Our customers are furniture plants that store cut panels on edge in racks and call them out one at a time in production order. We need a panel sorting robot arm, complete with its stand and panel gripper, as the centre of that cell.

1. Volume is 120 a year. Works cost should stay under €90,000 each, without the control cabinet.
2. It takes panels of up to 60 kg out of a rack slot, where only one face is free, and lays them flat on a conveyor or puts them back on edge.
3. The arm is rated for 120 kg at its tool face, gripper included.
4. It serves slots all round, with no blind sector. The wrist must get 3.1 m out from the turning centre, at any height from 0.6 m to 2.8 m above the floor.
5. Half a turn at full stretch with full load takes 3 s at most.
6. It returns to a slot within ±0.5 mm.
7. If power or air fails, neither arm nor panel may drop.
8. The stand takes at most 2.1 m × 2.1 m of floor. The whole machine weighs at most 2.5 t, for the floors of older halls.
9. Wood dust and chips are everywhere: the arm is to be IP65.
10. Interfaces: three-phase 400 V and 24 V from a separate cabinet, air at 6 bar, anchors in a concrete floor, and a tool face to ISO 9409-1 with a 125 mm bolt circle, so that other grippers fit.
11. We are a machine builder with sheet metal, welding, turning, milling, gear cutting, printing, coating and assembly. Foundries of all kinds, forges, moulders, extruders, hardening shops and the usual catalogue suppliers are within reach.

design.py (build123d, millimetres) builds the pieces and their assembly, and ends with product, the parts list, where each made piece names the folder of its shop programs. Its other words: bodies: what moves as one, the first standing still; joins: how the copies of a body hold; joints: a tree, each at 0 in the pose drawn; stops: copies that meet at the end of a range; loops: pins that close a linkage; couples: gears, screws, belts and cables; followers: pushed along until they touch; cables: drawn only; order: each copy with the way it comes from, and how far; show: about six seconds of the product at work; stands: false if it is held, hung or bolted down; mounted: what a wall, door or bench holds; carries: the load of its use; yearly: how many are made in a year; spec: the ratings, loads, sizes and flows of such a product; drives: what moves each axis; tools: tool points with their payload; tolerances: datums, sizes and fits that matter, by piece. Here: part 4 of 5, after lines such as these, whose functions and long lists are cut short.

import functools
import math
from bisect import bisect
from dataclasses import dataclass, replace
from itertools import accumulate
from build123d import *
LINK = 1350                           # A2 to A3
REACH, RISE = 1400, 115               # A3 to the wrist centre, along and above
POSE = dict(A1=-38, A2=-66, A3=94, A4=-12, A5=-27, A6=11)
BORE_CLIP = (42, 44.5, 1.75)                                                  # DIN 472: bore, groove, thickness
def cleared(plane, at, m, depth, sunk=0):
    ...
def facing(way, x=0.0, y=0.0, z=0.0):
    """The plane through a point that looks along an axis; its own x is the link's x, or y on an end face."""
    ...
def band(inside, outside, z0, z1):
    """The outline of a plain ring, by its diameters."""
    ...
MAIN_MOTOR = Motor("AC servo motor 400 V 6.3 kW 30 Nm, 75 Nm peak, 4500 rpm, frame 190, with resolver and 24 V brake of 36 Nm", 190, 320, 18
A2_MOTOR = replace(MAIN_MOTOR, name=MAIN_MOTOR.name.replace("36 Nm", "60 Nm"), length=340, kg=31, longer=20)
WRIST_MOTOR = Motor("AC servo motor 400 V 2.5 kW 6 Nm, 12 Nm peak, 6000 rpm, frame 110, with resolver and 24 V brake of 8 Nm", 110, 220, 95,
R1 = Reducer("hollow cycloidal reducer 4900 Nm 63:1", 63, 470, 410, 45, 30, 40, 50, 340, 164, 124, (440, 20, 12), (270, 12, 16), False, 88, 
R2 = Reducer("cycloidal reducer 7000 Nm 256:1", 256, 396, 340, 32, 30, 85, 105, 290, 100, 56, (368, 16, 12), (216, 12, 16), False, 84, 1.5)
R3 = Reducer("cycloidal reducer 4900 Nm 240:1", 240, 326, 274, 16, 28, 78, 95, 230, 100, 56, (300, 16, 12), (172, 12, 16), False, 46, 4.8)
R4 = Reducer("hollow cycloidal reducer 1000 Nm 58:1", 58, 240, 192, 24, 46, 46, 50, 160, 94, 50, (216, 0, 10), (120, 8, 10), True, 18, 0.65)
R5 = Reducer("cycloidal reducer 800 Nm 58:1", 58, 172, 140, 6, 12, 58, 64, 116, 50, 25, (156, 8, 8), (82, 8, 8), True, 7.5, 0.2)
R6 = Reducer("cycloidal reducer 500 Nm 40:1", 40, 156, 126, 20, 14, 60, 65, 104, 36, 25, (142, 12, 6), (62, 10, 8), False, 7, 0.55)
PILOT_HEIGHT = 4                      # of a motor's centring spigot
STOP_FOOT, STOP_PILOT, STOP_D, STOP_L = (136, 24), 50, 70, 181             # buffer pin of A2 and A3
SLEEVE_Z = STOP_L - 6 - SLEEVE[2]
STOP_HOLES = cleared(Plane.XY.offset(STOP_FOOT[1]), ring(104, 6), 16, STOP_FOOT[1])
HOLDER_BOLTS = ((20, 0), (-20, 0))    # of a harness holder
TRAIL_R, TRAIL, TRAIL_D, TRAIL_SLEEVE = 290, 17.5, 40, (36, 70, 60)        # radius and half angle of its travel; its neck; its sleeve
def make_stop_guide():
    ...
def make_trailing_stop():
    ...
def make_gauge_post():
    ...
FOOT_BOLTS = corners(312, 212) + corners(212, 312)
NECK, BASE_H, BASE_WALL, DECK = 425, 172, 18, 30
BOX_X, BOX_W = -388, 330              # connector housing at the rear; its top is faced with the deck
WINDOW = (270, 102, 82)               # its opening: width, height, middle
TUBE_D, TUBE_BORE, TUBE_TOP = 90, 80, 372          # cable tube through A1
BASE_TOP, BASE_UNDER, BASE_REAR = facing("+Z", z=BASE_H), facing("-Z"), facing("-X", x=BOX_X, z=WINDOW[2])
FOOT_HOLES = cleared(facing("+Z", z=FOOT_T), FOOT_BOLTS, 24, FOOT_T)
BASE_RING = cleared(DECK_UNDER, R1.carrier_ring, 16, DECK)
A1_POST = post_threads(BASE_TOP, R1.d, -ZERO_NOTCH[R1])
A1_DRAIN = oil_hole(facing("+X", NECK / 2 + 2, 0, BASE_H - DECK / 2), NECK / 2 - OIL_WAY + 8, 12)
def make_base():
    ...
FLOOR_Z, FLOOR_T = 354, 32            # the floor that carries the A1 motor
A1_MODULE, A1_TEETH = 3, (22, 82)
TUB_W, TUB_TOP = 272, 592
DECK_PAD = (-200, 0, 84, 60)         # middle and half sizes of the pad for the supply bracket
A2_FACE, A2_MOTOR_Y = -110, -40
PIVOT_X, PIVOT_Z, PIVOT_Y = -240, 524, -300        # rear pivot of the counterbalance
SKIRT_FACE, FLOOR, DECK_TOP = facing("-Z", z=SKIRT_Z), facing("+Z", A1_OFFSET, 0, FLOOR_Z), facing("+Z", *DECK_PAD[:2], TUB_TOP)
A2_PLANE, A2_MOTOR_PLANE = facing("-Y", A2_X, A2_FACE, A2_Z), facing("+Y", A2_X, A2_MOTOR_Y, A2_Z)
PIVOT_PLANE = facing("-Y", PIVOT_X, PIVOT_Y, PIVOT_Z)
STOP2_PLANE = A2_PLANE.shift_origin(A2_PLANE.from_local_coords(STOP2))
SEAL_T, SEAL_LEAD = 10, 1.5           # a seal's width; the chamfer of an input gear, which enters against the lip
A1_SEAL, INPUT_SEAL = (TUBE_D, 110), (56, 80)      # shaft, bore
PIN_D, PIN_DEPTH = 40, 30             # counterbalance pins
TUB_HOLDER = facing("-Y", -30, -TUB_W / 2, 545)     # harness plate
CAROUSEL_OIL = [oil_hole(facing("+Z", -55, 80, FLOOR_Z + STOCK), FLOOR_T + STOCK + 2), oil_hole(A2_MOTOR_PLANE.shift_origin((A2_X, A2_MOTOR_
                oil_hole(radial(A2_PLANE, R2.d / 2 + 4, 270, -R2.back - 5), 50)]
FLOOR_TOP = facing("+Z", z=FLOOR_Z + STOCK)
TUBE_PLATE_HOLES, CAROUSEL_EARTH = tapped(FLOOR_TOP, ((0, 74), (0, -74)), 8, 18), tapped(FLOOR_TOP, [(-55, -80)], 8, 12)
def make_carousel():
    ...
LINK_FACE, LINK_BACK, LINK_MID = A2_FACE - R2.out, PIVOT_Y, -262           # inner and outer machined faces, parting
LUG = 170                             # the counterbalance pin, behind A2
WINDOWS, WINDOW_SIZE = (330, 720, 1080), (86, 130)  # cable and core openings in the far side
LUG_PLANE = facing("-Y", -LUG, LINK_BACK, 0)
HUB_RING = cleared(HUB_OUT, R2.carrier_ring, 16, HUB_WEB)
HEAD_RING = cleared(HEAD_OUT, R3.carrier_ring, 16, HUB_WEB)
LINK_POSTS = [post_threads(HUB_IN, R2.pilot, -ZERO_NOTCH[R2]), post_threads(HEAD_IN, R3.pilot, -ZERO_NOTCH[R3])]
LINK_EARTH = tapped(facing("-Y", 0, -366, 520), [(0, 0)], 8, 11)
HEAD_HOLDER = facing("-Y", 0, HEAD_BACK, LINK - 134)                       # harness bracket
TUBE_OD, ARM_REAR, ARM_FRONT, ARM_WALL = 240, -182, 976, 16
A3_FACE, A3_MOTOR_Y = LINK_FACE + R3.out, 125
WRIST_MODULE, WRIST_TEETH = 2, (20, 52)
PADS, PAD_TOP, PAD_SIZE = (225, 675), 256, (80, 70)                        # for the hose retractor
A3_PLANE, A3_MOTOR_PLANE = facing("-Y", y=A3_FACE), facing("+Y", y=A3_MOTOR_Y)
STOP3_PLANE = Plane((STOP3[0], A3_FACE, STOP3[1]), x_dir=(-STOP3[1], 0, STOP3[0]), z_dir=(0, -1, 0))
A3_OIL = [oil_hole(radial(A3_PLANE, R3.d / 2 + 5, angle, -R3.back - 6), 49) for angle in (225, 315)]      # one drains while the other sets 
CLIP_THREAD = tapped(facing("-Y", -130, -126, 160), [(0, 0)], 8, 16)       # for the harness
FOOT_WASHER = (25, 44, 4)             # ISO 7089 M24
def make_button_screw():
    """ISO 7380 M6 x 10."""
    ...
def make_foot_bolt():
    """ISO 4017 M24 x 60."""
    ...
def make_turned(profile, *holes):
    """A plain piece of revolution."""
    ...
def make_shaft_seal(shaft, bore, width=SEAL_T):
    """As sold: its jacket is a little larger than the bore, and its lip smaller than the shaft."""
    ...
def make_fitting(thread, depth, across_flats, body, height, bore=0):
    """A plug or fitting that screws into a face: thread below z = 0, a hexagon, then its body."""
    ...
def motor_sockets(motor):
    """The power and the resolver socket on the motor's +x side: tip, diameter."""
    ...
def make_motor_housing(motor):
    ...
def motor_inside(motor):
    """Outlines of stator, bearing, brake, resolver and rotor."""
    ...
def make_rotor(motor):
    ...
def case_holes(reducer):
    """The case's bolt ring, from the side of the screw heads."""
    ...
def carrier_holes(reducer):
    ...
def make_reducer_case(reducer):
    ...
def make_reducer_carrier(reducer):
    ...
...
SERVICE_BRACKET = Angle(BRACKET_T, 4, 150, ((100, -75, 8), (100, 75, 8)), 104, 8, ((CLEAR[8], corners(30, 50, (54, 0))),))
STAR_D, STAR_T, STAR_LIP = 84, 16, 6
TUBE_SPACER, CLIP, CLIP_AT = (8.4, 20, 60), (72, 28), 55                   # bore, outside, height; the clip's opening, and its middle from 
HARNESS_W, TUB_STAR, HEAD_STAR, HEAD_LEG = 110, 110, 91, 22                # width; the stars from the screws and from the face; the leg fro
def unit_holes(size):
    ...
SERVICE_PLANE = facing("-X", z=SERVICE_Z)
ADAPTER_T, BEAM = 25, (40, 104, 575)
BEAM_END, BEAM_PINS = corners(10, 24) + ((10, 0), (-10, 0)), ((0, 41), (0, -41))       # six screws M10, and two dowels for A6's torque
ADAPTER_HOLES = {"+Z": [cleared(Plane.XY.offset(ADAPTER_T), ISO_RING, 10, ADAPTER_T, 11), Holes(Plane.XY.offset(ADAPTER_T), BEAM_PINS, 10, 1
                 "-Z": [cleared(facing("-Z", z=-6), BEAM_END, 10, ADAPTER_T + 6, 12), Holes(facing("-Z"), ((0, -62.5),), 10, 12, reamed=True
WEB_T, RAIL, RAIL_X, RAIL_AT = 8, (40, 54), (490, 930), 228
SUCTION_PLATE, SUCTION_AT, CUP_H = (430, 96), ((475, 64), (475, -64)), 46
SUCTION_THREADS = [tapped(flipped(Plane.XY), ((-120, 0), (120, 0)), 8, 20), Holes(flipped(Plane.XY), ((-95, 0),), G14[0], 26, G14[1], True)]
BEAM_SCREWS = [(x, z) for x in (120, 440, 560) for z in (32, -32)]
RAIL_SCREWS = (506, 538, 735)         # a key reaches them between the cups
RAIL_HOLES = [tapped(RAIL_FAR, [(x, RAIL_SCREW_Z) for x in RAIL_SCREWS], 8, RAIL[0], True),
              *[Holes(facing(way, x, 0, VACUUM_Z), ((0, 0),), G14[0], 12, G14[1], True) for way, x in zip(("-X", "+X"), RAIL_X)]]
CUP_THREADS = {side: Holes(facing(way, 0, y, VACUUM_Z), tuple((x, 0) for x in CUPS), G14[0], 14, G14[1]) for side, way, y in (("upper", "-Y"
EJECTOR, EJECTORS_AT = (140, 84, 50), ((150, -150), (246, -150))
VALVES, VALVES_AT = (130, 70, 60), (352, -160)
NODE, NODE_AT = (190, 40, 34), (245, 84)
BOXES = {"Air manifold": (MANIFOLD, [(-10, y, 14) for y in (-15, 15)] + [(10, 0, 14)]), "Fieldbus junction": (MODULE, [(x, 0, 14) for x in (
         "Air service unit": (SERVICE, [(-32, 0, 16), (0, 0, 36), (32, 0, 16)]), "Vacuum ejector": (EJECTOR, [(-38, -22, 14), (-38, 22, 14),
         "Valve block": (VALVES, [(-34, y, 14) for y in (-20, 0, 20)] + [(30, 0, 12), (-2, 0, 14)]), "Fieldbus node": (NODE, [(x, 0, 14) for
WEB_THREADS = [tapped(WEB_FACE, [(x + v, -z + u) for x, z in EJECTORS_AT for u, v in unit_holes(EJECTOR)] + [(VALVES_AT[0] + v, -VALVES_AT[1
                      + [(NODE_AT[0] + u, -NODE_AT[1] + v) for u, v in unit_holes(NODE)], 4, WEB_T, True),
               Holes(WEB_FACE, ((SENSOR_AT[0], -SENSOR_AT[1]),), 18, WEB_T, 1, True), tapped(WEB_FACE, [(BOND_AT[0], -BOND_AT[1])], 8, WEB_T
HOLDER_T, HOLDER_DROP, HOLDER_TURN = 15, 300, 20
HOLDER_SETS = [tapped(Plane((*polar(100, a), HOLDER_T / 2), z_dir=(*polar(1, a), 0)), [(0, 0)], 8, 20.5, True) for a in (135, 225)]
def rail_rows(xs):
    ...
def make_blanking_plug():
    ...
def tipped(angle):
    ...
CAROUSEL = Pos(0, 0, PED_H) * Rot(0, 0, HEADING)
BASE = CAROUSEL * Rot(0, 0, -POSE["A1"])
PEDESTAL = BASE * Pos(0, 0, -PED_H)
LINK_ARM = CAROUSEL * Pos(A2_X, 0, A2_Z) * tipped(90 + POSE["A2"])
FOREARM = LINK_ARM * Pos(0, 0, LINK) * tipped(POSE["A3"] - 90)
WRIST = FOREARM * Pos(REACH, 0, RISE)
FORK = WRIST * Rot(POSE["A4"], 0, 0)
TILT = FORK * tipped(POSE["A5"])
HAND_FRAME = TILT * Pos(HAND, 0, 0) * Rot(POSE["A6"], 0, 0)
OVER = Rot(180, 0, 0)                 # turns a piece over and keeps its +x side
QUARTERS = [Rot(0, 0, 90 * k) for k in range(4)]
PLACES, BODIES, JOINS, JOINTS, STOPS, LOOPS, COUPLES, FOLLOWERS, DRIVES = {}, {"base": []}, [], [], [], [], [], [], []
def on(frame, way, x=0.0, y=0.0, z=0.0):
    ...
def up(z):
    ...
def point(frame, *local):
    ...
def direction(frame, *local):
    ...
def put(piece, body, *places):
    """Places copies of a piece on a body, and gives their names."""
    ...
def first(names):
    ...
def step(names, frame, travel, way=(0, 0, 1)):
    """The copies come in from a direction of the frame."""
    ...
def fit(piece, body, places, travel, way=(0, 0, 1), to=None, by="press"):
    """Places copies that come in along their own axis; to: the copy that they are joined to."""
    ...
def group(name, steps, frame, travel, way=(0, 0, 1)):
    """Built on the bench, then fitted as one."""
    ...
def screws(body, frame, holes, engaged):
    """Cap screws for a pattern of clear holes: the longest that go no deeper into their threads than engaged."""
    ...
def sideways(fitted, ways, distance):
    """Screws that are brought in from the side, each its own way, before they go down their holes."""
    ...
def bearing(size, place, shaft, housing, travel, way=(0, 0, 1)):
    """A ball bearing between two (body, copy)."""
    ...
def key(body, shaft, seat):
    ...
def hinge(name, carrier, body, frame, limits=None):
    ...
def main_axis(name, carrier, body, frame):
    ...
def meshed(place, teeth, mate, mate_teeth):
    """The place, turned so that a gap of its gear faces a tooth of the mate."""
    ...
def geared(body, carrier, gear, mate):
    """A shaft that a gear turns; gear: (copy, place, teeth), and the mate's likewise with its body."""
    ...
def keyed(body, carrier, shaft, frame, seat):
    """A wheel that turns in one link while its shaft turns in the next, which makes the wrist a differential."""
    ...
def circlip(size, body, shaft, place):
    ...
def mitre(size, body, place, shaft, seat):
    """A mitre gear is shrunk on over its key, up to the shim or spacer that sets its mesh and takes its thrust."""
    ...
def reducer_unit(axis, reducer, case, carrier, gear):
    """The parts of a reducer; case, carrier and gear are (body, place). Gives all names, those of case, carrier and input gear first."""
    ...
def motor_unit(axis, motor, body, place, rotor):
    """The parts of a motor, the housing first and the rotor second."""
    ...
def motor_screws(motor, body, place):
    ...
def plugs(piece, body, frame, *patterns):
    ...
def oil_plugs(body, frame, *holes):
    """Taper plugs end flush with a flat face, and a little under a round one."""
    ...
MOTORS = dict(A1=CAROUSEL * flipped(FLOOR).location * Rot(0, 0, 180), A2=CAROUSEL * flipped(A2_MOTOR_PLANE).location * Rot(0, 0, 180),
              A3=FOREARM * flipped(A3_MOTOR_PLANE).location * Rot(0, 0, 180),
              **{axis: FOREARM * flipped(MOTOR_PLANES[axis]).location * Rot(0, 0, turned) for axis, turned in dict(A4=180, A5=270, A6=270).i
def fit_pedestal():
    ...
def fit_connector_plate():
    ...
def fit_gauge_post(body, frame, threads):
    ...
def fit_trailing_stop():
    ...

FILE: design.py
def fit_a1():
    case, tube = CAROUSEL * SKIRT_FACE.location, BASE * up(BASE_H - DECK)
    main_axis("A1", "base", "carousel", CAROUSEL)
    hinge("A1 input", "carousel", "A1 input", CAROUSEL)
    unit = reducer_unit("A1", R1, ("carousel", case), ("base", BASE * SKIRT_FACE.location), ("A1 input", case))
    carousel, base = put("Carousel", "carousel", CAROUSEL), put("Base", "base", BASE)
    foot = [first(base), *oil_plugs("base", BASE, A1_DRAIN), *fit_gauge_post("base", BASE, A1_POST), *fit_trailing_stop()]
    steps = [first(carousel), fit("Shaft seal 90x110", "carousel", [CAROUSEL * up(FLOOR_Z - SEAL_T)], 260, to=carousel[0]),
             *group("A1 reducer", [first(unit), fit("A1 centre gear", "A1 input", [CAROUSEL], 35, to=unit[2])], case, 100),
             screws("carousel", case, case_holes(R1), 20), *group("base", foot, BASE, 120, (0, 0, -1)), screws("base", BASE, BASE_RING, 26),
             fit("Cable tube", "base", [tube], 380, (0, 0, -1)), screws("base", tube, TUBE_HOLES, 10), fit("Tube grommet", "base", [BASE * up(TUBE_TOP)], 260, to="Cable tube-1"),
             fit("Cable seal", "base", [on(BASE, "+X", CABLE_SEAL_X, 0, WINDOW[2])], 150, (0, 0, -1), base[0]), *fit_connector_plate()]
    steps = group("turntable", steps, BASE, 30)
    for piece, lift, travel in (("Foot washer", 0, 20), ("Foot bolt", FOOT_WASHER[2], 65)):
        steps += sideways(fit(piece, "base", [BASE * p * up(lift) for p in FOOT_HOLES.places], travel), [direction(BASE, x, y, 0) for x, y in FOOT_BOLTS], 700)
    steps += plugs("Earth stud", "base", PEDESTAL * up(PED_H - TOP_T), TOP_EARTH)
    rotor = meshed(MOTORS["A1"], A1_TEETH[0], CAROUSEL, A1_TEETH[1])
    motor = [first(motor_unit("A1", MAIN_MOTOR, "carousel", MOTORS["A1"], rotor)), fit("A1 pinion", "A1 rotor", [rotor], 60),
             fit("Set screw M8x10", "A1 rotor", [rotor * PINION_SET.places[0]], 12)]
    geared("A1 rotor", "carousel", ("A1 pinion-1", rotor, A1_TEETH[0]), ("A1 centre gear-1", CAROUSEL, A1_TEETH[1], "A1 input"))
    return [*steps, *oil_plugs("carousel", CAROUSEL, *CAROUSEL_OIL), *plugs("Earth stud", "carousel", CAROUSEL, CAROUSEL_EARTH),
            *group("A1 motor", motor, CAROUSEL, 340), motor_screws(MAIN_MOTOR, "carousel", MOTORS["A1"])]


# ---------------------------------------------------------------- A2 and A3: one layout in two sizes
A3_BUFFER = FOREARM * STOP3_PLANE.location


def fit_reducer(axis, reducer, body, case, carrier):
    """Seal, reducer and motor on the link that carries the case."""
    hinge(f"{axis} rotor", body, f"{axis} rotor", case)
    motor = MOTORS[axis]
    gear = case * Rot(0, 0, 180)
    return [fit("Shaft seal 56x80", body, [case * up(-reducer.back - 2) * OVER], reducer.back + 20, (0, 0, -1), f"{body.capitalize()}-1"),
            step(reducer_unit(axis, reducer, (body, case), ("link arm", carrier), (f"{axis} rotor", gear)), case, 260), screws(body, case, case_holes(reducer), 22),
            step(motor_unit(axis, A2_MOTOR if axis == "A2" else MAIN_MOTOR, body, motor, motor), motor, 220, (0, 0, -1)), motor_screws(MAIN_MOTOR, body, motor)]


def fit_buffer(body, place):
    pin = fit("Buffer pin", body, [place], 20)
    return [pin, screws(body, place, STOP_HOLES, 31), fit("Buffer sleeve", body, [place * up(SLEEVE_Z)], STOP_L - SLEEVE_Z + 5, to=pin["put"][0])]


def fit_a2():
    main_axis("A2", "carousel", "link arm", on(LINK_ARM, "+Y"))
    link = [first(put("Link arm", "link arm", LINK_ARM)), *[s for post in LINK_POSTS for s in fit_gauge_post("link arm", LINK_ARM, post)], *plugs("Earth stud", "link arm", LINK_ARM, LINK_EARTH)]
    return [*fit_reducer("A2", R2, "carousel", CAROUSEL * A2_PLANE.location, on(LINK_ARM, "-Y", y=A2_FACE)), *fit_buffer("carousel", CAROUSEL * STOP2_PLANE.location),
            *group("link arm", link, LINK_ARM, 130, (0, -1, 0)), screws("link arm", LINK_ARM, HUB_RING, 28)]


def fit_a3():
    main_axis("A3", "link arm", "forearm", on(FOREARM, "+Y"))
    steps = [first(put("Forearm", "forearm", FOREARM)), *fit_reducer("A3", R3, "forearm", FOREARM * A3_PLANE.location, on(LINK_ARM, "-Y", 0, A3_FACE, LINK)),
             *oil_plugs("forearm", FOREARM, *A3_OIL)]
    return [*group("elbow", steps, FOREARM, 70, (0, 1, 0)), screws("link arm", LINK_ARM, HEAD_RING, 28), *fit_buffer("forearm", A3_BUFFER)]


# ---------------------------------------------------------------- counterbalance
REAR_PIN, FRONT_PIN = CAROUSEL * Pos(PIVOT_X, BALANCER_Y, PIVOT_Z), LINK_ARM * Pos(-LUG, BALANCER_Y, 0)
PULL = (REAR_PIN.inverse() * FRONT_PIN).position
CYLINDER = REAR_PIN * tipped(math.degrees(math.atan2(PULL.X, PULL.Z)))
PISTON_FRAME = CYLINDER * up(PULL.length - PISTON_BACK)


def fit_rod_end(body, place, pin_body):
    return put("Rod end", body, place) + put("Rod end ball", pin_body, on(place, "+Y"))


def fit_rings(grooves, body, frame):
    """Guide strip is wound into its grooves; the seals are sprung into theirs."""
    bands = [{"put": put(name, body, frame * up(grooves[name][0]), frame * up(z)), "in_place": "wound"} for name, z in SECOND_BAND.items() if name in grooves]
    return [*[fit(name, body, [frame * up(z)], 50) for name, (z, *_) in grooves.items() if name not in SECOND_BAND], *bands]


def fit_counterbalance():
    eye = CYLINDER * up(PULL.length) * tipped(180)
    pins = (("carousel", CAROUSEL * PIVOT_PLANE.location), ("link arm", LINK_ARM * LUG_PLANE.location))
    barrel, gland = put("Balancer barrel", "cylinder", CYLINDER), put("Balancer gland", "cylinder", CYLINDER)
    rod = [first(put("Piston rod", "piston rod", PISTON_FRAME)), fit("O-ring 25x3", "piston rod", [PISTON_FRAME * up(33)], 40, (0, 0, -1), "Piston rod-1"),
           fit("Piston", "piston rod", [PISTON_FRAME], 45, (0, 0, -1)), *fit_rings(PISTON_GROOVES, "piston rod", PISTON_FRAME)]
    head = [first(gland), fit("O-ring 75x3", "cylinder", [CYLINDER * up(BARREL_END - 7)], 40, (0, 0, -1)), *fit_rings(ROD_GROOVES, "cylinder", CYLINDER)]
    steps = [first(barrel), fit("Barrel cap", "cylinder", [CYLINDER], 35, (0, 0, -1)), *plugs("Breather", "cylinder", CYLINDER, CAP_VENT[0]),
             *group("piston", rod, CYLINDER, BARREL_END), *group("gland", head, CYLINDER, 360),
             step(fit_rod_end("cylinder", CYLINDER, "carousel"), CYLINDER, 40, (0, 0, -1)), step(fit_rod_end("piston rod", eye, "link arm"), CYLINDER, 40),
             *plugs("Accumulator", "cylinder", CYLINDER, *PORTS), *plugs("Pressure gauge", "cylinder", CYLINDER, GAUGE_PORT)]
    hinge("cylinder pivot", "carousel", "cylinder", on(CYLINDER, "+Y"))
    JOINTS.append({"name": "stroke", "type": "slide", "on": "cylinder", "moves": "piston rod", "at": point(PISTON_FRAME), "axis": direction(CYLINDER)})
    LOOPS.append({"between": ["piston rod", "link arm"], "at": point(FRONT_PIN), "axis": direction(FRONT_PIN, 0, 1, 0)})
    steps = [*[fit("Balancer pin", body, [place], PIN_DEPTH + 5) for body, place in pins], *group("counterbalance", steps, CAROUSEL, 40, (0, -1, 0))]
    for body, place in pins:
        steps += [fit("Pin cap", body, [place * up(PIN_TOP)], 10), screws(body, place, cleared(Plane.XY.offset(PIN_TOP + 8), [(0, 0)], 16, PIN_TOP + 8 + PIN_DEPTH + 1), 28)]
    return steps


# ---------------------------------------------------------------- wrist gear trains
CONCENTRIC = on(WRIST, "-X", -CROSS)
FAR = meshed(on(FORK, "-Y", -CROSS), BIG_MITRE[1], CONCENTRIC, BIG_MITRE[1])
NEAR = meshed(on(FORK, "+Y", -CROSS), SMALL_MITRE[1], CONCENTRIC, SMALL_MITRE[1])
FAR_IDLER = meshed(on(FORK, "+Y", -CROSS / 2, -FAR_FACE), IDLER_TEETH, FAR, SPUR_TEETH)
NEAR_IDLER = meshed(on(FORK, "-Y", -CROSS / 2, NEAR_FACE), IDLER_TEETH, NEAR, SPUR_TEETH)
A5_INPUT = meshed(on(FORK, "-Y"), SPUR_TEETH, FAR_IDLER, IDLER_TEETH)
PIVOT = meshed(on(FORK, "+Y"), SPUR_TEETH, NEAR_IDLER, IDLER_TEETH)
A6_INPUT = meshed(on(TILT, "+X"), SMALL_MITRE[1], PIVOT, SMALL_MITRE[1])
PINIONS = {axis: meshed(CONCENTRIC * Pos(u, v), WRIST_TEETH[0], CONCENTRIC, WRIST_TEETH[1]) for axis, (u, v) in PINIONS_AT.items()}
CONCENTRIC_BODIES = dict(A4="A4 input", A5="A5 wheel", A6="A6 wheel")
FLANGE = on(HAND_FRAME, "+X")


def fit_tilting_body():
    case = TILT * TILT_FRONT.location
    unit = reducer_unit("A6", R6, ("tilt", case), ("hand", FLANGE * up(-FLANGE_T - R6.out)), ("A6 input", A6_INPUT * up(A6_X)))
    body = put("Tilting body", "tilt", TILT)
    drive = [first(unit), bearing(6005, A6_INPUT * up(44), ("A6 input", unit[2]), ("tilt", body[0]), 45, (0, 0, -1)), fit("Small mitre gear", "A6 input", [A6_INPUT], 20, (0, 0, -1), unit[2])]
    return [first(body), fit("Shaft seal 50x72", "tilt", [on(TILT, "+Y", y=TILT_W - 25)], 30, to=body[0]),
            bearing(6010, on(TILT, "+Y", y=TILT_W - 16), ("fork", "Near cartridge-2"), ("tilt", body[0]), 20), *group("A6 drive", drive, case, 115),
            screws("tilt", case, case_holes(R6), 12), fit("Tool flange", "hand", [FLANGE], 30), screws("hand", FLANGE, FLANGE_HOLES[0], 14),
            *oil_plugs("tilt", TILT, *TILT_OIL), *plugs("Zeroing cartridge", "tilt", TILT, A5_GAUGE), *plugs("Zeroing cartridge", "hand", FLANGE, A6_GAUGE)]


def fit_near_cartridge(body, frame, shaft, spur):
    cartridge, name = put("Near cartridge", "fork", frame)[0], f"Near shaft-{len(PLACES.get('Near shaft', ())) + 1}"
    rings = lambda z, way: bearing(6003, shaft * up(z), (body, name), ("fork", cartridge), 32, (0, 0, way))
    steps = [first([cartridge]), rings(NEAR_GEAR - 10, 1), fit("Near shaft", body, [shaft], 100, (0, 0, -1)), rings(34, -1),
             *mitre("Small", body, shaft, name, KEYSEATS["Near shaft"][0]), key(body, (name, shaft), KEYSEATS["Near shaft"][1])]
    return [*group(f"{body} cartridge", steps, frame, 120), screws("fork", frame, NEAR_CART_HOLES, 12),
            fit("Spur gear", spur, [shaft * up(NEAR_GEAR)], 25, to=name if spur == body else None), circlip(SPUR_SEAT, body, name, shaft * up(NEAR_GEAR + 2 + FACE))]


def fit_far_cartridge():
    frame, body, name = on(FORK, "-Y", -CROSS), "far shaft", "Far shaft-1"
    cartridge = put("Far cartridge", "fork", frame)[0]
    steps = [first([cartridge]), bearing(6003, FAR * up(FAR_GEAR - 10), (body, name), ("fork", cartridge), 15), fit("Far shaft", body, [FAR], 80, (0, 0, -1)),
             bearing(6005, FAR * up(MITRE_BACK + SPACER_L), (body, name), ("fork", cartridge), 45, (0, 0, -1)), *mitre("Big", body, FAR, name, KEYSEATS["Far shaft"][0]), key(body, (name, FAR), KEYSEATS["Far shaft"][1])]
    return [*group("far cartridge", steps, frame, 130), screws("fork", frame, FAR_CART_HOLES, 12), fit("Spur gear", body, [FAR * up(FAR_GEAR)], 25, to=name),
            circlip(SPUR_SEAT, body, name, FAR * up(FAR_GEAR + 2 + FACE))]


def fit_cover(side, plane, idler):
    frame, body, name = FORK * plane.location, f"{side} idler", f"{side.capitalize()} cover"
    cover = put(name, "fork", frame)
    pin = fit("Idler pin", "fork", [idler], 16, to=cover[0])
    clip = circlip(IDLER_STUD, "fork", pin["put"][0], idler * up(-COVER_T) * OVER)
    gear = put("Idler", body, idler)
    seat = idler * up(IDLER_SEAT[0])
    wheel = [first(gear), bearing(6004, seat, ("fork", pin["put"][0]), (body, gear[0]), 20, (0, 0, -1)), circlip(BORE_CLIP[0], body, gear[0], seat * OVER)]
    steps = [first(cover), pin, clip, *group(f"{side} idler", wheel, idler, 25), circlip(20, "fork", pin["put"][0], idler * up(IDLER_SEAT[1]))]
    return [fit("Dowel 5x16", "fork", [frame * Pos(u, v, -8) for u, v in COVERS[side][2]], 10, to="Fork-1"),
            *group(name, steps, frame, 25), screws("fork", frame, cover_holes(side)[0], 11),
            *oil_plugs("fork", frame, COVER_OIL), *plugs("Zeroing cartridge", "fork", frame, *[A4_GAUGE] * (side == "near"))]


def fit_a4_drive():
    case, carrier, back = on(WRIST, "+X", A4_X), on(FORK, "+X", A4_X), (0, 0, -1)
    unit = reducer_unit("A4", R4, ("forearm", case), ("fork", carrier), ("A4 input", case))
    tube, shaft, seats = ("A5 tube", "A5 tube-1"), ("A6 shaft", "A6 shaft-1"), KEYSEATS["A5 tube"] + KEYSEATS["A6 shaft"]
    steps = [first(unit), bearing(6005, CONCENTRIC * up(MITRE_BACK + SPACER_L), tube, ("fork", unit[1]), 15, back), fit("A5 tube", tube[0], [CONCENTRIC], 140),
             bearing(6805, CONCENTRIC * up(TUBE_BEARING), tube, ("A4 input", unit[2]), 60), fit("Bearing spacer", tube[0], [CONCENTRIC], 55),
             *mitre("Big", tube[0], CONCENTRIC, tube[1], seats[0])]
    inner = [first(put("A6 shaft", shaft[0], CONCENTRIC)), bearing(6002, CONCENTRIC * up(SMALL_BACK), shaft, (tube[0], "Big mitre gear-1"), 28, back),
             *mitre("Small", shaft[0], CONCENTRIC, shaft[1], seats[2])]
    steps += group("A6 shaft", inner, CONCENTRIC, 210, back)
    keyed("A5 wheel", "forearm", tube[0], CONCENTRIC, seats[1])
    keyed("A6 wheel", "forearm", shaft[0], CONCENTRIC, seats[3])
    wheel = lambda axis, seat=None: fit(f"{axis} wheel", CONCENTRIC_BODIES[axis], [CONCENTRIC * up(STATIONS[axis])], 75, to=seat)
    return [*group("A4 drive", steps, CONCENTRIC, 80), screws("fork", carrier, carrier_holes(R4), 18), wheel("A4", unit[2]),
            key(tube[0], (tube[1], CONCENTRIC), seats[1]), wheel("A5"), circlip(BIG_SEAT, *tube, CONCENTRIC * up(STATIONS["A5"] + FACE)),
            key(shaft[0], (shaft[1], CONCENTRIC), seats[3]), wheel("A6")]


def fit_gear_housing():
    housing = put("Gear housing", "forearm", CONCENTRIC)
    steps = [first(housing), bearing(6002, CONCENTRIC * up(CUP_FLOOR), ("A6 shaft", "A6 shaft-1"), ("forearm", housing[0]), 110, (0, 0, -1))]
    for axis, place in PINIONS.items():
        shaft = (f"{axis} rotor", f"{axis} pinion shaft-1")
        steps += [bearing(6004, place * up(CUP_FLOOR), shaft, ("forearm", housing[0]), 110, (0, 0, -1)), fit(f"{axis} pinion shaft", shaft[0], [place], 185, (0, 0, -1)),
                  fit("Shaft seal 20x35", "forearm", [place * up(CUP_END - 21)], 65, to=housing[0]),
                  bearing("6004-2RS", place * up(CUP_END - 12), shaft, ("forearm", housing[0]), 55), circlip(20, *shaft, place * up(CUP_END)),
                  key(shaft[0], (shaft[1], place), KEYSEATS["Pinion shaft"][0])]
        geared(shaft[0], "forearm", (shaft[1], place, WRIST_TEETH[0]), (f"{axis} wheel-1", CONCENTRIC, WRIST_TEETH[1], CONCENTRIC_BODIES[axis]))
    return [*group("gear housing", steps, CONCENTRIC, 110), screws("forearm", CONCENTRIC, CUP_BACK_HOLES, 17), *oil_plugs("forearm", CONCENTRIC, *CUP_OIL),
            *[fit("Drive shaft", f"{axis} rotor", [shaft_line(axis, JAW_AT)], 35, (0, 0, -1), f"{axis} pinion shaft-1") for axis in PINIONS]]


def shaft_line(axis, x):
    """The place on a drive shaft at a station of the forearm, looking forward."""
    return PINIONS[axis] * up(REACH - CROSS - x) * OVER


def fit_wrist_motor(axis):
    """The shaft's rear hub lies in view behind the motor's opening; the guide goes over it, and the motor then plugs into its jaws."""
    body, end = f"{axis} rotor", shaft_line(axis, JAW_AT)
    motor = motor_unit(axis, WRIST_MOTOR, "forearm", MOTORS[axis], shaft_line(axis, ARM_REAR))
    hub = fit("Coupling hub", body, [end], 30, to=motor[1])
    steps = [first(motor), hub, fit("Coupling spider", body, [end], 20, to=hub["put"][0])]
    return [fit("Shaft guide", "forearm", [MOTORS[axis] * up(PILOT_HEIGHT + 0.5)], GUIDE_L + 10, (0, 0, -1)), *group(f"{axis} motor", steps, end, 70, (0, 0, -1)),
            motor_screws(WRIST_MOTOR, "forearm", MOTORS[axis])]


def fit_wrist():
    main_axis("A4", "forearm", "fork", on(FORK, "+X"))
    main_axis("A5", "fork", "tilt", on(TILT, "+Y"))
    main_axis("A6", "tilt", "hand", FLANGE)
    for body, carrier, frame in (("A4 input", "forearm", CONCENTRIC), ("A5 input", "fork", A5_INPUT), ("A6 input", "tilt", A6_INPUT)):
        hinge(body, carrier, body, frame)
    case, carrier = on(FORK, "+Y", y=A5_Y), on(TILT, "+Y", y=A5_Y)
    unit = reducer_unit("A5", R5, ("fork", case), ("tilt", carrier), ("A5 input", A5_INPUT * up(-A5_Y) * OVER))
    steps = [first(put("Fork", "fork", FORK)), *plugs("A5 buffer", "fork", FORK, *BUFFER_THREADS), *group("tilting body", fit_tilting_body(), FORK, 210, (1, 0, 0)),
             step(unit, case, 110, (0, 0, -1)), screws("fork", case, case_holes(R5), 13), screws("tilt", carrier, carrier_holes(R5), 12),
             fit("Spur gear", "A5 input", [A5_INPUT * up(FAR_GEAR)], 25, to=unit[2]), *fit_a4_drive(), *fit_far_cartridge(),
             *fit_near_cartridge("near shaft", on(FORK, "+Y", -CROSS), NEAR, "near shaft"), *fit_near_cartridge("pivot shaft", on(FORK, "+Y"), PIVOT, "pivot spur"),
             *fit_cover("far", FAR_PLANE, FAR_IDLER), *fit_cover("near", NEAR_PLANE, NEAR_IDLER)]
    big, small = BIG_MITRE[1], SMALL_MITRE[1]
    geared("far idler", "fork", ("Idler-1", FAR_IDLER, IDLER_TEETH), ("Spur gear-1", A5_INPUT, SPUR_TEETH, "A5 input"))
    geared("far shaft", "fork", ("Spur gear-2", FAR, SPUR_TEETH), ("Idler-1", FAR_IDLER, IDLER_TEETH, "far idler"))
    geared("A5 tube", "fork", ("Big mitre gear-1", CONCENTRIC, big), ("Big mitre gear-2", FAR, big, "far shaft"))
    geared("pivot shaft", "tilt", ("Small mitre gear-4", PIVOT, small), ("Small mitre gear-1", A6_INPUT, small, "A6 input"))
    keyed("pivot spur", "fork", "pivot shaft", PIVOT, KEYSEATS["Near shaft"][1])
    geared("near idler", "fork", ("Idler-2", NEAR_IDLER, IDLER_TEETH), ("Spur gear-4", PIVOT, SPUR_TEETH, "pivot spur"))
    geared("near shaft", "fork", ("Spur gear-3", NEAR, SPUR_TEETH), ("Idler-2", NEAR_IDLER, IDLER_TEETH, "near idler"))
    geared("A6 shaft", "fork", ("Small mitre gear-2", CONCENTRIC, small), ("Small mitre gear-3", NEAR, small, "near shaft"))
    long_ring = replace(case_holes(R4), depth=R4.flange + CUP_BACK - CUP_MOUTH)
    ring_bolts = screws("forearm", on(WRIST, "+X", A4_X), long_ring, 22)
    return [*group("wrist", steps + fit_gear_housing(), WRIST, ARM_FRONT - JAW_AT + 10, (1, 0, 0)), *sideways(ring_bolts, [direction(FORK, 0, 0, z) for _, z in R4.case_ring], 100),
            *[s for axis in PINIONS for s in fit_wrist_motor(axis)]]

# ---------------------------------------------------------------- hose package and supply
SUPPLY = on(FOREARM, "+Y", *SUPPLY_AT)
BRACKETS = [FOREARM * Pos(x, 0, PAD_TOP) * turned for x, turned in zip(BRACKET_X, QUARTERS[::2])]
SERVICE_FRAME = CAROUSEL * Pos(DECK_PAD[0], 54, TUB_TOP) * QUARTERS[3]
HOLDER = FLANGE * up(-HOLDER_T - 2) * Rot(0, 0, -90 - HOLDER_TURN)
UNITS = {"Air manifold": SUPPLY * Pos(*MANIFOLD_AT, BRACKET_T), "Fieldbus junction": SUPPLY * Pos(*MODULE_AT, BRACKET_T), "Air service unit": SERVICE_FRAME * SERVICE_PLANE.location}


def fit_unit(piece, body, place, size, wall):
    return [fit(piece, body, [place], 10), screws(body, place, cleared(Plane.XY.offset(6), unit_holes(size), 4, 6), wall)]


def base_screws(body, frame, angle):
    return screws(body, frame, cleared(Plane.XY.offset(angle.t), angle.base_holes[0][1], 8, angle.t), 13)


def ring_screws(body, place, wall):
    """Four screws through a wall into the collar or clamp that stands on the place."""
    return screws(body, place, cleared(facing("-Z", z=-wall), COLLAR_THREADS.at, 6, wall), 15)


def fit_hose_clamp(body, place, wall):
    return [*[fit("Hose clamp", body, [place * half], 30, (0, 1, 0)) for half in QUARTERS[::2]], ring_screws(body, place, wall)]


def fit_hose_package():
    rear, front = [on(b, "+X", BRACKET_T, 0, HOSE_Z - PAD_TOP) for b in BRACKETS]
    inside, clamp = rear * up(COLLAR_FLOOR), on(SUPPLY, "-X", 0, 0, HOSE_END)
    retractor = [first(put("Retractor collar", "forearm", rear)), fit("Retractor tube", "forearm", [inside], 30), fit("Spring seat", "forearm", [inside], SLEEVE_L + 5),
                 fit("Retractor spring", "forearm", [inside * up(12)], SLEEVE_L), fit("Retractor collar", "forearm", [front], 30, (0, 0, -1))]
    return [fit("Retractor bracket", "forearm", BRACKETS, 10), *[base_screws("forearm", b, RETRACTOR_BRACKET) for b in BRACKETS],
            *group("retractor", retractor, FOREARM, 140), ring_screws("forearm", rear, BRACKET_T), ring_screws("forearm", front, BRACKET_T),
            fit("Supply plate", "forearm", [SUPPLY], 10), base_screws("forearm", SUPPLY, SUPPLY_PLATE), *fit_hose_clamp("forearm", clamp, BRACKET_T),
            *fit_unit("Air manifold", "forearm", UNITS["Air manifold"], MANIFOLD, BRACKET_T), *fit_unit("Fieldbus junction", "forearm", UNITS["Fieldbus junction"], MODULE, BRACKET_T),
            fit("Service bracket", "carousel", [SERVICE_FRAME], 10), base_screws("carousel", SERVICE_FRAME, SERVICE_BRACKET),
            *fit_unit("Air service unit", "carousel", UNITS["Air service unit"], SERVICE, BRACKET_T)]


# ---------------------------------------------------------------- gripper
WEB_FRAME = on(HAND_FRAME, "+Y", y=-BEAM[0] / 2 - WEB_T)
RAILS = dict(upper=HAND_FRAME * up(RAIL_AT), lower=HAND_FRAME * OVER * up(RAIL_AT))
EJECTOR_PLACES = [WEB_FRAME * Pos(x, -z, WEB_T) * QUARTERS[1] for x, z in EJECTORS_AT]
SUCTION_PLACES = [on(HAND_FRAME, "-Y", x, -BEAM[0] / 2 - WEB_T, z) for x, z in SUCTION_AT]
UNITS |= {"Valve block": WEB_FRAME * Pos(VALVES_AT[0], -VALVES_AT[1], WEB_T) * QUARTERS[1], "Fieldbus node": WEB_FRAME * Pos(NODE_AT[0], -NODE_AT[1], WEB_T)}


def fit_gripper():
    clamp, far, near = HOLDER * Pos(HOLDER_DROP, 0) * OVER, on(HAND_FRAME, "-Y", y=-BEAM[0] / 2), on(HAND_FRAME, "+Y", y=BEAM[0] / 2)
    holder = [first(put("Hose holder", "hand", HOLDER)), *fit_hose_clamp("hand", clamp, HOLDER_T)]
    beam = [first(put("Gripper adapter", "hand", FLANGE)), fit("Dowel 10x30", "hand", [FLANGE * Pos(u, v, ADAPTER_T - 15) for u, v in BEAM_PINS], 20, to="Gripper adapter-1"),
            fit("Gripper beam", "hand", [HAND_FRAME], 20, (1, 0, 0)), screws("hand", FLANGE, ADAPTER_HOLES["-Z"][0], 27)]
    through = lambda frame, at: screws("hand", frame, cleared(Plane.XY.offset(WEB_T), at, 8, WEB_T), 17)
    steps = [*group("hose holder", holder, FLANGE, 25), *[fit("Set screw M8x20", "hand", [HOLDER * h.places[0]], 25) for h in HOLDER_SETS],
             fit("Dowel 10x20", "hand", [FLANGE * Pos(*ISO_DOWEL[0], -10)], 12, to="Tool flange-1"), *group("gripper beam", beam, FLANGE, 15), screws("hand", FLANGE, ADAPTER_HOLES["+Z"][0], 16),
             fit("Web plate", "hand", [WEB_FRAME], 10, (0, 0, -1)), through(far, BEAM_SCREWS)]
    for plate in SUCTION_PLACES:
        parts = [first(put("Suction plate", "hand", plate)), *plugs("Vacuum fitting", "hand", plate, SUCTION_THREADS[1])]
        steps += [*group(f"suction plate {len(PLACES['Suction plate'])}", parts, plate, 30), through(plate * OVER, SUCTION_THREADS[0].at)]
    for side, rail in RAILS.items():
        fittings = [fit(piece, "hand", [rail * h.places[0]], 15) for piece, h in zip(("Vacuum fitting", "Rail plug"), RAIL_HOLES[1:])]
        parts = [first(put(f"{side.capitalize()} suction rail", "hand", rail)), *fittings, *plugs("Suction cup", "hand", rail, CUP_THREADS[side])]
        steps += group(f"{side} rail", parts, rail, 60)
    steps += [through(far, rail_rows(RAIL_SCREWS)), fit("Cheek", "hand", [near], 10), through(near, BEAM_SCREWS[2:] + rail_rows(RAIL_SCREWS[:2]))]
    for piece, place, size in [*[("Vacuum ejector", p, EJECTOR) for p in EJECTOR_PLACES], ("Valve block", UNITS["Valve block"], VALVES), ("Fieldbus node", UNITS["Fieldbus node"], NODE)]:
        steps += fit_unit(piece, "hand", place, size, WEB_T)
    return steps + [fit("Panel sensor", "hand", [WEB_FRAME * WEB_THREADS[1].places[0]], 30), *plugs("Earth stud", "hand", WEB_FRAME, WEB_THREADS[2])]


# Screws are grade 12.9 and set with thread locker; the faces of gear rooms, covers, connector plate and foot are laid in anaerobic sealant.
ORDER = [*fit_pedestal(), *fit_a1(), *fit_a2(), *fit_a3(), *fit_wrist(), *fit_counterbalance(), *fit_hose_package(), *fit_gripper()]


# ================================================================ cables and hoses
# The cabinet is left out; its cables end at the base's connectors. It holds six drive channels, the brake outputs and the
# two-channel stop circuit, which cuts the drives' torque and drops all six brakes.
#   3 x 400 V, 21 A       55 A peak; cabinet channels 1 to 3, motor connector, cables 4 x 4 + 2 x 1 mm2 (14 mm) to the motors of A1 to A3
#   3 x 400 V, 6 A        12 A peak; cabinet channels 4 to 6, motor connector, cables 4 x 1 + 2 x 0.5 mm2 (10 mm) to the motors of A4 to A6
#   24 V, 5 x 1.2 A, 2 A  cabinet brake outputs, by the pair in each motor cable, to the six brakes; A2's has the 2 A
#   24 V, 0.5 A           cabinet, data connector, resolver board (J7), which makes 9 V and 3.3 V; its RS-485 pair serves nothing else
#   24 V, 2 A             cabinet, with a fuse and a fieldbus of their own: bus connector, junction on the forearm, hose, gripper's node
#   5 V, 8 kHz, 6 x 15 mA resolver board (J1 to J6), screened cables 4 x 2 x 0.14 mm2 (8 mm) to the six resolvers and winding sensors
#   24 V, 0.6 A           gripper's node to the valve block, each ejector's vacuum switch and vent valve, and the panel sensor
#   air, 6 bar            inlet, filter-regulator, manifold, two lines in the hose, valve block, two ejectors; vacuum from each to a suction
#                         rail and a suction plate. Check valves keep it if air or power fails; the vent valves let the panel go
#   earth                 16 mm2 from the connector plate's stud to the pedestal, to the carousel and on to the link arm; one core in each
#                         motor cable; a bond from the junction through the hose to the gripper's stud
CABLES = []
FRAMES = {"base": BASE, "carousel": CAROUSEL, "link arm": LINK_ARM, "forearm": FOREARM, "hand": HAND_FRAME}
POWER, SIGNAL, AIR, EARTH, WHITE = "black rubber", "#3f8f55 plastic", "#2f7fd0 plastic", "#c9d04a plastic", "#e4e4e8 plastic"
HEAD_SEAT, ELBOW_SEAT = LINK_ARM * HEAD_HOLDER.location, A3_BUFFER * up(STOP_L)       # of the brackets on each side of A3; their y points at the axis


def via(body, at, way):
    return body, FRAMES[body] * Plane(at, z_dir=way).location


def leaves(body, place):
    return body, place


def enters(body, place):
    return body, place * OVER


def bundle(across, *stations):
    """Stations whose x axes follow one another without twist; across is the first one's, in its link."""
    x, out = Vector(direction(FRAMES[stations[0][0]], *across)), []
    before = Vector(direction(stations[0][1]))
    for body, place in stations:
        z = Vector(direction(place))
        x -= (before + z) * (x.dot(z) / (1 + before.dot(z)))
        out.append((body, Plane(place.position, x_dir=x, z_dir=z).location))
        before = z
    return out


def lane(stations, slot):
    return [(body, place * Pos(*slot)) for body, place in stations]


def cable(d, finish, *stations):
    CABLES.append({"d": d, "finish": finish, "through": [[body, point(place), direction(place)] for body, place in stations]})


def port(piece, k, place=None):
    (_, _, height), ports = BOXES[piece]
    return (place or UNITS[piece]) * Pos(*ports[k][:2], height + 12)


def socket(axis, k):
    (x, _, z), _ = motor_sockets(MAIN_MOTOR if axis in ("A1", "A2", "A3") else WRIST_MOTOR)[k]
    return enters("carousel" if axis in ("A1", "A2") else "forearm", on(MOTORS[axis], "+X", x, 0, z))


def fit_holder(piece, body, place, star, lanes="Cable star", travel=20, way=(0, 0, 1)):
    """A holder with its cable star; star: the harness's station at the star's near face."""
    holder = put(piece, body, place)
    return group(f"{body} {piece.lower()}", [first(holder), fit(lanes, body, [star[1]], STAR_T + 2, to=holder[0], by="snap")], place, travel, way)


def fit_harness_holders(tube, tub, head, elbow):
    floor, clip = CAROUSEL * FLOOR_TOP.location, FOREARM * CLIP_THREAD.places[0]
    steps = [fit("Spacer sleeve", "carousel", [CAROUSEL * p for p in TUBE_PLATE_HOLES.places], 10), *fit_holder("Tube plate", "carousel", floor * up(TUBE_SPACER[2]), tube, "Tube star", 320, (-0.2, 0, 1)),
             screws("carousel", floor, cleared(Plane.XY.offset(TUBE_SPACER[2] + BRACKET_T), TUBE_PLATE_HOLES.at, 8, TUBE_SPACER[2] + BRACKET_T), 16)]
    for piece, face, star in (("Harness plate", CAROUSEL * TUB_HOLDER.location, tub), ("Harness bracket", HEAD_SEAT, head), ("Harness bracket", ELBOW_SEAT, elbow)):
        place = face if piece == "Harness plate" else face * Pos(0, HEAD_LEG) * QUARTERS[3]
        steps += [*fit_holder(piece, star[0], place, star), screws(star[0], face, cleared(Plane.XY.offset(BRACKET_T), HOLDER_BOLTS, 8, BRACKET_T), 12)]
    return [*steps, fit("Harness clip", "forearm", [clip], 10), screws("forearm", clip, cleared(Plane.XY.offset(3), [(0, 0)], 8, 3), 13)]


def lay_harness():
    plate = BASE * BASE_REAR.location
    board = plate * Pos(*BOARD_AT, -BOARD_LIFT) * OVER * up(BOARD[2])
    inside = lambda at: leaves("base", plate * Pos(*at, PLATE[2] - 12) * OVER)
    # A1: from the cable seal round a loop in the base and up the tube to its star, 1.2 m that twist by 155 degrees a metre at most
    star_z = FLOOR_TOP.origin.Z + TUBE_SPACER[2] - STAR_LIP
    rise = bundle((0, 1, 0), *[via("base", (CABLE_SEAL_X + x, 0, WINDOW[2]), (1, 0, 0)) for x in (0, CABLE_SEAL_T)], via("base", (-110, -90, 60), (0.7, -0.7, -0.1)),
                  via("base", (40, -142, 50), (1, 0.2, 0)), via("base", (150, 0, 50), (0, 1, 0)), via("base", (25, 145, 50), (-1, 0, 0)), via("base", (-45, 66, 56), (0.25, -1, 0.2)),
                  via("base", (0, 0, 150), (0, 0, 1)), *[via("carousel", (0, 0, star_z + z), (0, 0, 1)) for z in (0, STAR_T)])
    # A2: over the counterbalance and through the link arm to the star under its head
    x, y, z = TUB_HOLDER.origin + (0, STAR_LIP, TUB_STAR)
    through = lambda body, seat, way, ends: [leaves(body, on(seat, way, 0, HEAD_LEG + at, HEAD_STAR)) for at in ends]
    arm = bundle((1, 0, 0), via("carousel", (x, -10, 530), (0, 0, 1)), *[via("carousel", (x, at, z), (0, -1, 0)) for at in (y, y - STAR_T, -330)],
                 via("carousel", (130, -480, 630), (1, 0, -0.2)), via("carousel", (480, -490, 560), (1, 0, -0.1)), via("link arm", (-10, -470, 140), (0.2, 0.2, 1)),
                 via("link arm", (0, -350, WINDOWS[0]), (0, 1, 0.9)), via("link arm", (0, LINK_MID, 520), (0, 0, 1)), via("link arm", (0, LINK_MID, 920), (0, 0, 1)),
                 via("link arm", (0, -332, WINDOWS[2]), (0, -1, 1)), *through("link arm", HEAD_SEAT, "+Y", (-STAR_LIP - BRACKET_T, STAR_LIP)))
    # A3: both stars point at the axis, and are 345 apart at most; 430 of free harness bend between them. It then turns back along the forearm
    clip = CLIP_THREAD.plane.from_local_coords((0, CLIP_AT, 3 + CLIP[1] / 2))
    elbow = bundle((0, 0, 1), via("forearm", clip, (-1, 0, 0)), via("forearm", (200, -143, 222), (-1, 0, 0)), via("forearm", (375, -215, 170), (-0.2, 1, 0.55)),
                   via("forearm", (360, -335, 120), (0.7, 0.7, 0.25)), *through("forearm", ELBOW_SEAT, "-Y", (-STAR_LIP - BRACKET_T, STAR_LIP)),
                   via("forearm", (110, -415, 100), (1, 0, -0.35)), via("link arm", (-12, -425, LINK + 40), (0.2, 0, 1)))[::-1]
    ORDER.extend(fit_harness_holders(rise[-2], arm[1], arm[-2], elbow[2]))
    round_slots, flat_slots = ([at for _, at in lanes] for lanes in (TUBE_LANES, ARM_LANES))
    down = lambda x: via("forearm", (x, -143, 100), (-0.15, 0, -1))
    under = lambda z: [down(-225 + z / 2), via("forearm", (-240 + z / 2, -80, z - 36), (0, 1, 0)), via("forearm", (-250, 90, z - 36), (0, 1, 0))]
    ends = {"A1": lambda k: [via("carousel", (-10 - 15 * k, 0, 500 + 35 * k), (0, 0, 1))],
            "A2": lambda k: [via("carousel", (0, 50, 510 + 16 * k), (0.2, 0.5, 1)), via("carousel", (110, 105, 570 + 16 * k), (1, 0, 0)), via("carousel", (290, 105, 560 + 20 * k), (1, 0, 0))],
            "A3": lambda k: [*under(-16 * k), via("forearm", (-230 - 16 * k, 230 + 30 * k, -20), (0, 1, 0.1))],
            "A4": lambda k: [via("forearm", (-270 - 30 * k, -148, 200), (-1, 0, -0.15))],
            "A5": lambda k: [down(-295 - 30 * k), via("forearm", (-314 - 30 * k, -102, -72), (0, 1, 0))],
            "A6": lambda k: [down(-280 - 30 * k), via("forearm", (-305 - 30 * k, -30, -100), (-0.1, 1, 0))]}
    for n, axis in enumerate(POSE):
        starts = (plate * Pos(HAN_AT[0] + 20 * (n % 3) - 4, HAN_AT[1] + (8 if n < 3 else -8), -18) * OVER, board * Pos(*RESOLVER_PLUGS[axis]))
        for k, finish in enumerate((POWER, SIGNAL)):
            d = TUBE_LANES[n + 6 * k][0]
            upper = lane(arm + elbow, flat_slots[n - 2 + 5 * k]) if n > 1 else []
            cable(d, finish, leaves("base", starts[k]), *lane(rise, round_slots[n + 6 * k]), *upper, *ends[axis](k), socket(axis, k))
    forward = lambda y, z: [via("forearm", (-230, 170 + y, 40 + z), (0.1, 0.2, 1)), via("forearm", (-120, 175 + y, 130 + z), (1, 0, 0)), via("forearm", (110, 190 + y, 125 + z), (1, 0.3, -0.2))]
    cable(12, AIR, inside(AIR_AT), *lane(rise, round_slots[12]), via("carousel", (10, 40, 560), (0.1, 0.2, 1)), via("carousel", (30, 70, 700), (0, 0.2, 1)),
          via("carousel", (-30, 150, 770), (-0.7, 0.7, 0)), via("carousel", (-110, 215, 690), (-0.5, 0, -1)), enters("carousel", port("Air service unit", 2)))
    cable(12, AIR, leaves("carousel", port("Air service unit", 0)), via("carousel", (-235, 200, 705), (0, 0, 1)), via("carousel", (-150, 80, 750), (1, -0.9, -0.1)), via("carousel", (-25, -40, 695), (0.5, -1, -0.5)),
          *lane(arm[1:] + elbow, flat_slots[9]), *under(-32), *forward(0, 0), via("forearm", (220, 250, 45), (1, 0, -0.6)), enters("forearm", port("Air manifold", 0)))
    cable(8, SIGNAL, inside(BUS_AT), *lane(rise, round_slots[13]), *lane(arm + elbow, flat_slots[4]), *under(-46), *forward(16, -12),
          via("forearm", (290, 250, -10), (1, 0, -0.8)), enters("forearm", port("Fieldbus junction", 0)))
    cable(8, POWER, inside(DATA_AT), via("base", (BOX_X + 55, -15, WINDOW[2] - 8), (0, 1, 0.4)), enters("base", board * Pos(*SUPPLY_PLUG)))
    stud = CAROUSEL * CAROUSEL_EARTH.places[0] * up(22)
    cable(8, EARTH, leaves("base", plate * Pos(*EARTH_AT, PLATE[2] + 22)), via("base", (-540, -60, 105), (-1, 0.7, 0)), enters("base", BASE * Pos(*TOP_EARTH.at[0], 22)))
    cable(8, EARTH, leaves("base", plate * Pos(*EARTH_AT, PLATE[2] - 8) * OVER), *lane(rise, round_slots[14]), via("carousel", (-40, -45, 490), (-0.4, -1, 0)), enters("carousel", stud))
    cable(8, EARTH, leaves("carousel", stud), via("carousel", (-62, -55, 540), (0, 0.1, 1)), *lane(arm[1:7], flat_slots[10]), via("link arm", (0, -465, 440), (0, 0, 1)),
          enters("link arm", LINK_ARM * LINK_EARTH.places[0] * up(22)))


def lay_hose_package():
    mouth, collar = on(SUPPLY, "+X", BRACKET_T, 0, HOSE_END), HOLDER * Pos(HOLDER_DROP, 0)
    cable(HOSE_D, POWER, enters("forearm", mouth), via("forearm", (20, 215, 208), (-1, 0.15, -0.08)), via("forearm", (-125, 100, 295), (0, -0.83, 0.55)), via("forearm", (20, -18, 358), (1, 0.15, -0.08)),
          via("forearm", (BRACKET_X[0] - 20, 0, HOSE_Z), (1, 0, 0)), via("forearm", (BRACKET_X[1] + 20, 0, HOSE_Z), (1, 0, 0)), via("forearm", (950, -85, 305), (1, -0.65, -0.55)),
          via("forearm", (1110, -195, 110), (0.6, -0.1, -1)), via("forearm", (1330, -170, -95), (1, 0.2, -0.3)), leaves("hand", collar * up(-CLAMP_L - 20)), leaves("hand", collar * up(HOLDER_T)))
    for k, slot in enumerate(((-11, 6), (11, 6))):
        cable(12, AIR, leaves("forearm", port("Air manifold", k + 1)), via("forearm", (300 + 18 * k, 232, 70), (0.3, 0, 1)), via("forearm", (305 + 18 * k, 215, 160), (-0.2, -0.1, 1)), enters("forearm", mouth * Pos(*slot)))
    for k, (finish, x) in enumerate(((SIGNAL, 420), (EARTH, 445), (WHITE, 465))):
        cable(8, finish, leaves("forearm", port("Fieldbus junction", k + 1)), via("forearm", (x - 20, 225, 10), (0.4, 0, 1)), via("forearm", (x, 205, 170), (0, -0.1, 1)),
              via("forearm", (x - 80, 195, 225 + 12 * k), (-1, 0, 0)), enters("forearm", mouth * Pos(10 * k - 10, -12)))
    out = collar * up(HOLDER_T)
    cable(12, AIR, leaves("hand", out * Pos(0, 0)), via("hand", (200, 70, -255), (1, 0.3, 0.1)), via("hand", (315, 125, -215), (0.8, 0, 0.6)), enters("hand", port("Valve block", 1)))
    cable(12, AIR, leaves("hand", out * Pos(14, 0)), via("hand", (205, 65, -272), (1, 0.3, 0.1)), via("hand", (325, 110, -240), (0.7, 0.1, 0.7)), enters("hand", port("Valve block", 4)))
    for k, finish in enumerate((WHITE, SIGNAL)):
        cable(8, finish, leaves("hand", out * Pos(-12, 10 - 10 * k)), via("hand", (60 - 10 * k, 90 + 4 * k, -150), (0, 0.2, 1)), via("hand", (55 - 10 * k, 95 + 4 * k, 70), (0.1, 0, 1)),
              via("hand", (120 + 12 * k, 90 + 10 * k, 125 + 4 * k), (1, 0, -0.1)), enters("hand", port("Fieldbus node", k)))
    cable(8, EARTH, leaves("hand", out * Pos(-12, -10)), via("hand", (62, 55, -170), (0.1, 0.5, 1)), enters("hand", WEB_FRAME * WEB_THREADS[2].places[0] * up(22)))
    for k, (ejector, rail) in enumerate(zip(EJECTOR_PLACES, RAILS.values())):
        start, end = (HAND_FRAME.inverse() * p for p in (port("Valve block", 2 * k), port("Vacuum ejector", 0, ejector)))
        cable(8, AIR, leaves("hand", HAND_FRAME * start), via("hand", ((start.position.X + end.position.X) / 2, 100 - 12 * k, end.position.Z), (-1, 0, 0)), enters("hand", HAND_FRAME * end))
        cable(5, "#e07a30 plastic", leaves("hand", port("Fieldbus node", k + 2)), via("hand", (200 + 52 * k, 85, 0), (-0.4 * (1 - k), 0, -1)), enters("hand", port("Vacuum ejector", 2, ejector)))
        way = [via("hand", (300, 85, -130), (0.7, -0.1, 0.7)), via("hand", (350, 60, 60), (0, -0.2, 1)), via("hand", (375, 25, 190), (0.4, -0.3, 1))] if k == 0 else [via("hand", (340, 80, -232), (1, -0.4, -0.1))]
        cable(10, AIR, leaves("hand", port("Vacuum ejector", 1, ejector)), *way, enters("hand", rail * RAIL_HOLES[1].places[0] * up(22)))
        way = [via("hand", (230, 105, -60), (0.6, 0, 1)), via("hand", (350, 75, 50), (1, -0.6, 0.5))] if k == 0 else [via("hand", (325, 105, -100), (1, 0, 0.5))]
        cable(10, AIR, leaves("hand", port("Vacuum ejector", 3, ejector)), *way, enters("hand", SUCTION_PLACES[k] * SUCTION_THREADS[1].places[0] * up(22)))
    cable(5, WHITE, leaves("hand", port("Fieldbus node", 4)), via("hand", (315, 85, -10), (0.3, 0, -1)), enters("hand", port("Valve block", 3)))
    cable(5, WHITE, leaves("hand", port("Fieldbus node", 5)), via("hand", (380, 70, 145), (1, 0, 0.8)), enters("hand", WEB_FRAME * WEB_THREADS[1].places[0] * up(34)))


lay_harness()
lay_hose_package()


def copies(piece, shape):
    return [place * shape for place in PLACES[piece]]


if __name__ == "__main__":
    assembly = Compound(children=[
        *copies("Sole", make_sole()),  # Sole
        *copies("Post", make_post()),  # Post
        *copies("Post cap", make_post_cap()),  # Post cap
        *copies("Rail", make_rail()),  # Rail
        *copies("Cross beam", make_cross_beam()),  # Cross beam
        *copies("Top plate", make_top_plate()),  # Top plate
        *copies("Door", make_door()),  # Door
        *copies("Cover screw", make_button_screw()),  # Cover screw
        *copies("Corner cover", make_corner_cover()),  # Corner cover
        *copies("Blanking plug", make_blanking_plug()),  # Blanking plug
        *copies("A1 reducer case", make_reducer_case(R1)),  # A1 reducer case
        *copies("A1 reducer carrier", make_reducer_carrier(R1)),  # A1 reducer carrier
        *copies("A1 reducer input gear", make_reducer_input(R1)),  # A1 reducer input gear
        *copies("A1 reducer main bearing", make_main_bearing(R1)),  # A1 reducer main bearing
        *copies("A1 reducer seal", make_reducer_seal(R1)),  # A1 reducer seal
        *copies("Carousel", make_carousel()),  # Carousel
        *copies("Cable tube", make_cable_tube()),  # Cable tube
        *copies("Cable seal", make_cable_seal()),  # Cable seal
        *copies("Shaft seal 90x110", make_shaft_seal(*A1_SEAL)),  # Shaft seal 90x110
        *copies("A1 centre gear", make_centre_gear()),  # A1 centre gear
        *copies("Base", make_base()),  # Base
        *copies("Gauge post", make_gauge_post()),  # Gauge post
        *copies("Stop guide", make_stop_guide()),  # Stop guide
        *copies("Trailing stop", make_trailing_stop()),  # Trailing stop
        *copies("Trailing sleeve", make_turned(band(*TRAIL_SLEEVE[:2], 0, TRAIL_SLEEVE[2]))),  # Trailing sleeve
        *copies("Tube grommet", make_turned(TUBE_GROMMET)),  # Tube grommet
        *copies("Connector plate", make_connector_plate()),  # Connector plate
        *copies("Board spacer", make_board_spacer()),  # Board spacer
        *copies("Resolver board", make_resolver_board()),  # Resolver board
        *copies("Motor connector", make_motor_connector()),  # Motor connector
        *copies("Data connector", make_fitting(20, 12, 24, 22, 26, 12)),  # Data connector
        *copies("Bus connector", make_fitting(20, 12, 24, 22, 26, 12)),  # Bus connector
        *copies("Air inlet", make_fitting(20, 12, 24, 21, 22, 9)),  # Air inlet
        *copies("Earth stud", make_fitting(8, 8, 13, 8, 22)),  # Earth stud
        *copies("Foot washer", make_turned(band(*FOOT_WASHER[:2], 0, FOOT_WASHER[2]))),  # Foot washer
        *copies("Foot bolt", make_foot_bolt()),  # Foot bolt
        *copies("Main motor housing", make_motor_housing(MAIN_MOTOR)),  # Main motor housing
        *copies("Main motor rotor", make_rotor(MAIN_MOTOR)),  # Main motor rotor
        *copies("Main motor stator", make_turned(motor_inside(MAIN_MOTOR)["stator"])),  # Main motor stator
        *copies("Main motor brake", make_turned(motor_inside(MAIN_MOTOR)["brake"])),  # Main motor brake
        *copies("Main motor resolver", make_turned(motor_inside(MAIN_MOTOR)["resolver"])),  # Main motor resolver
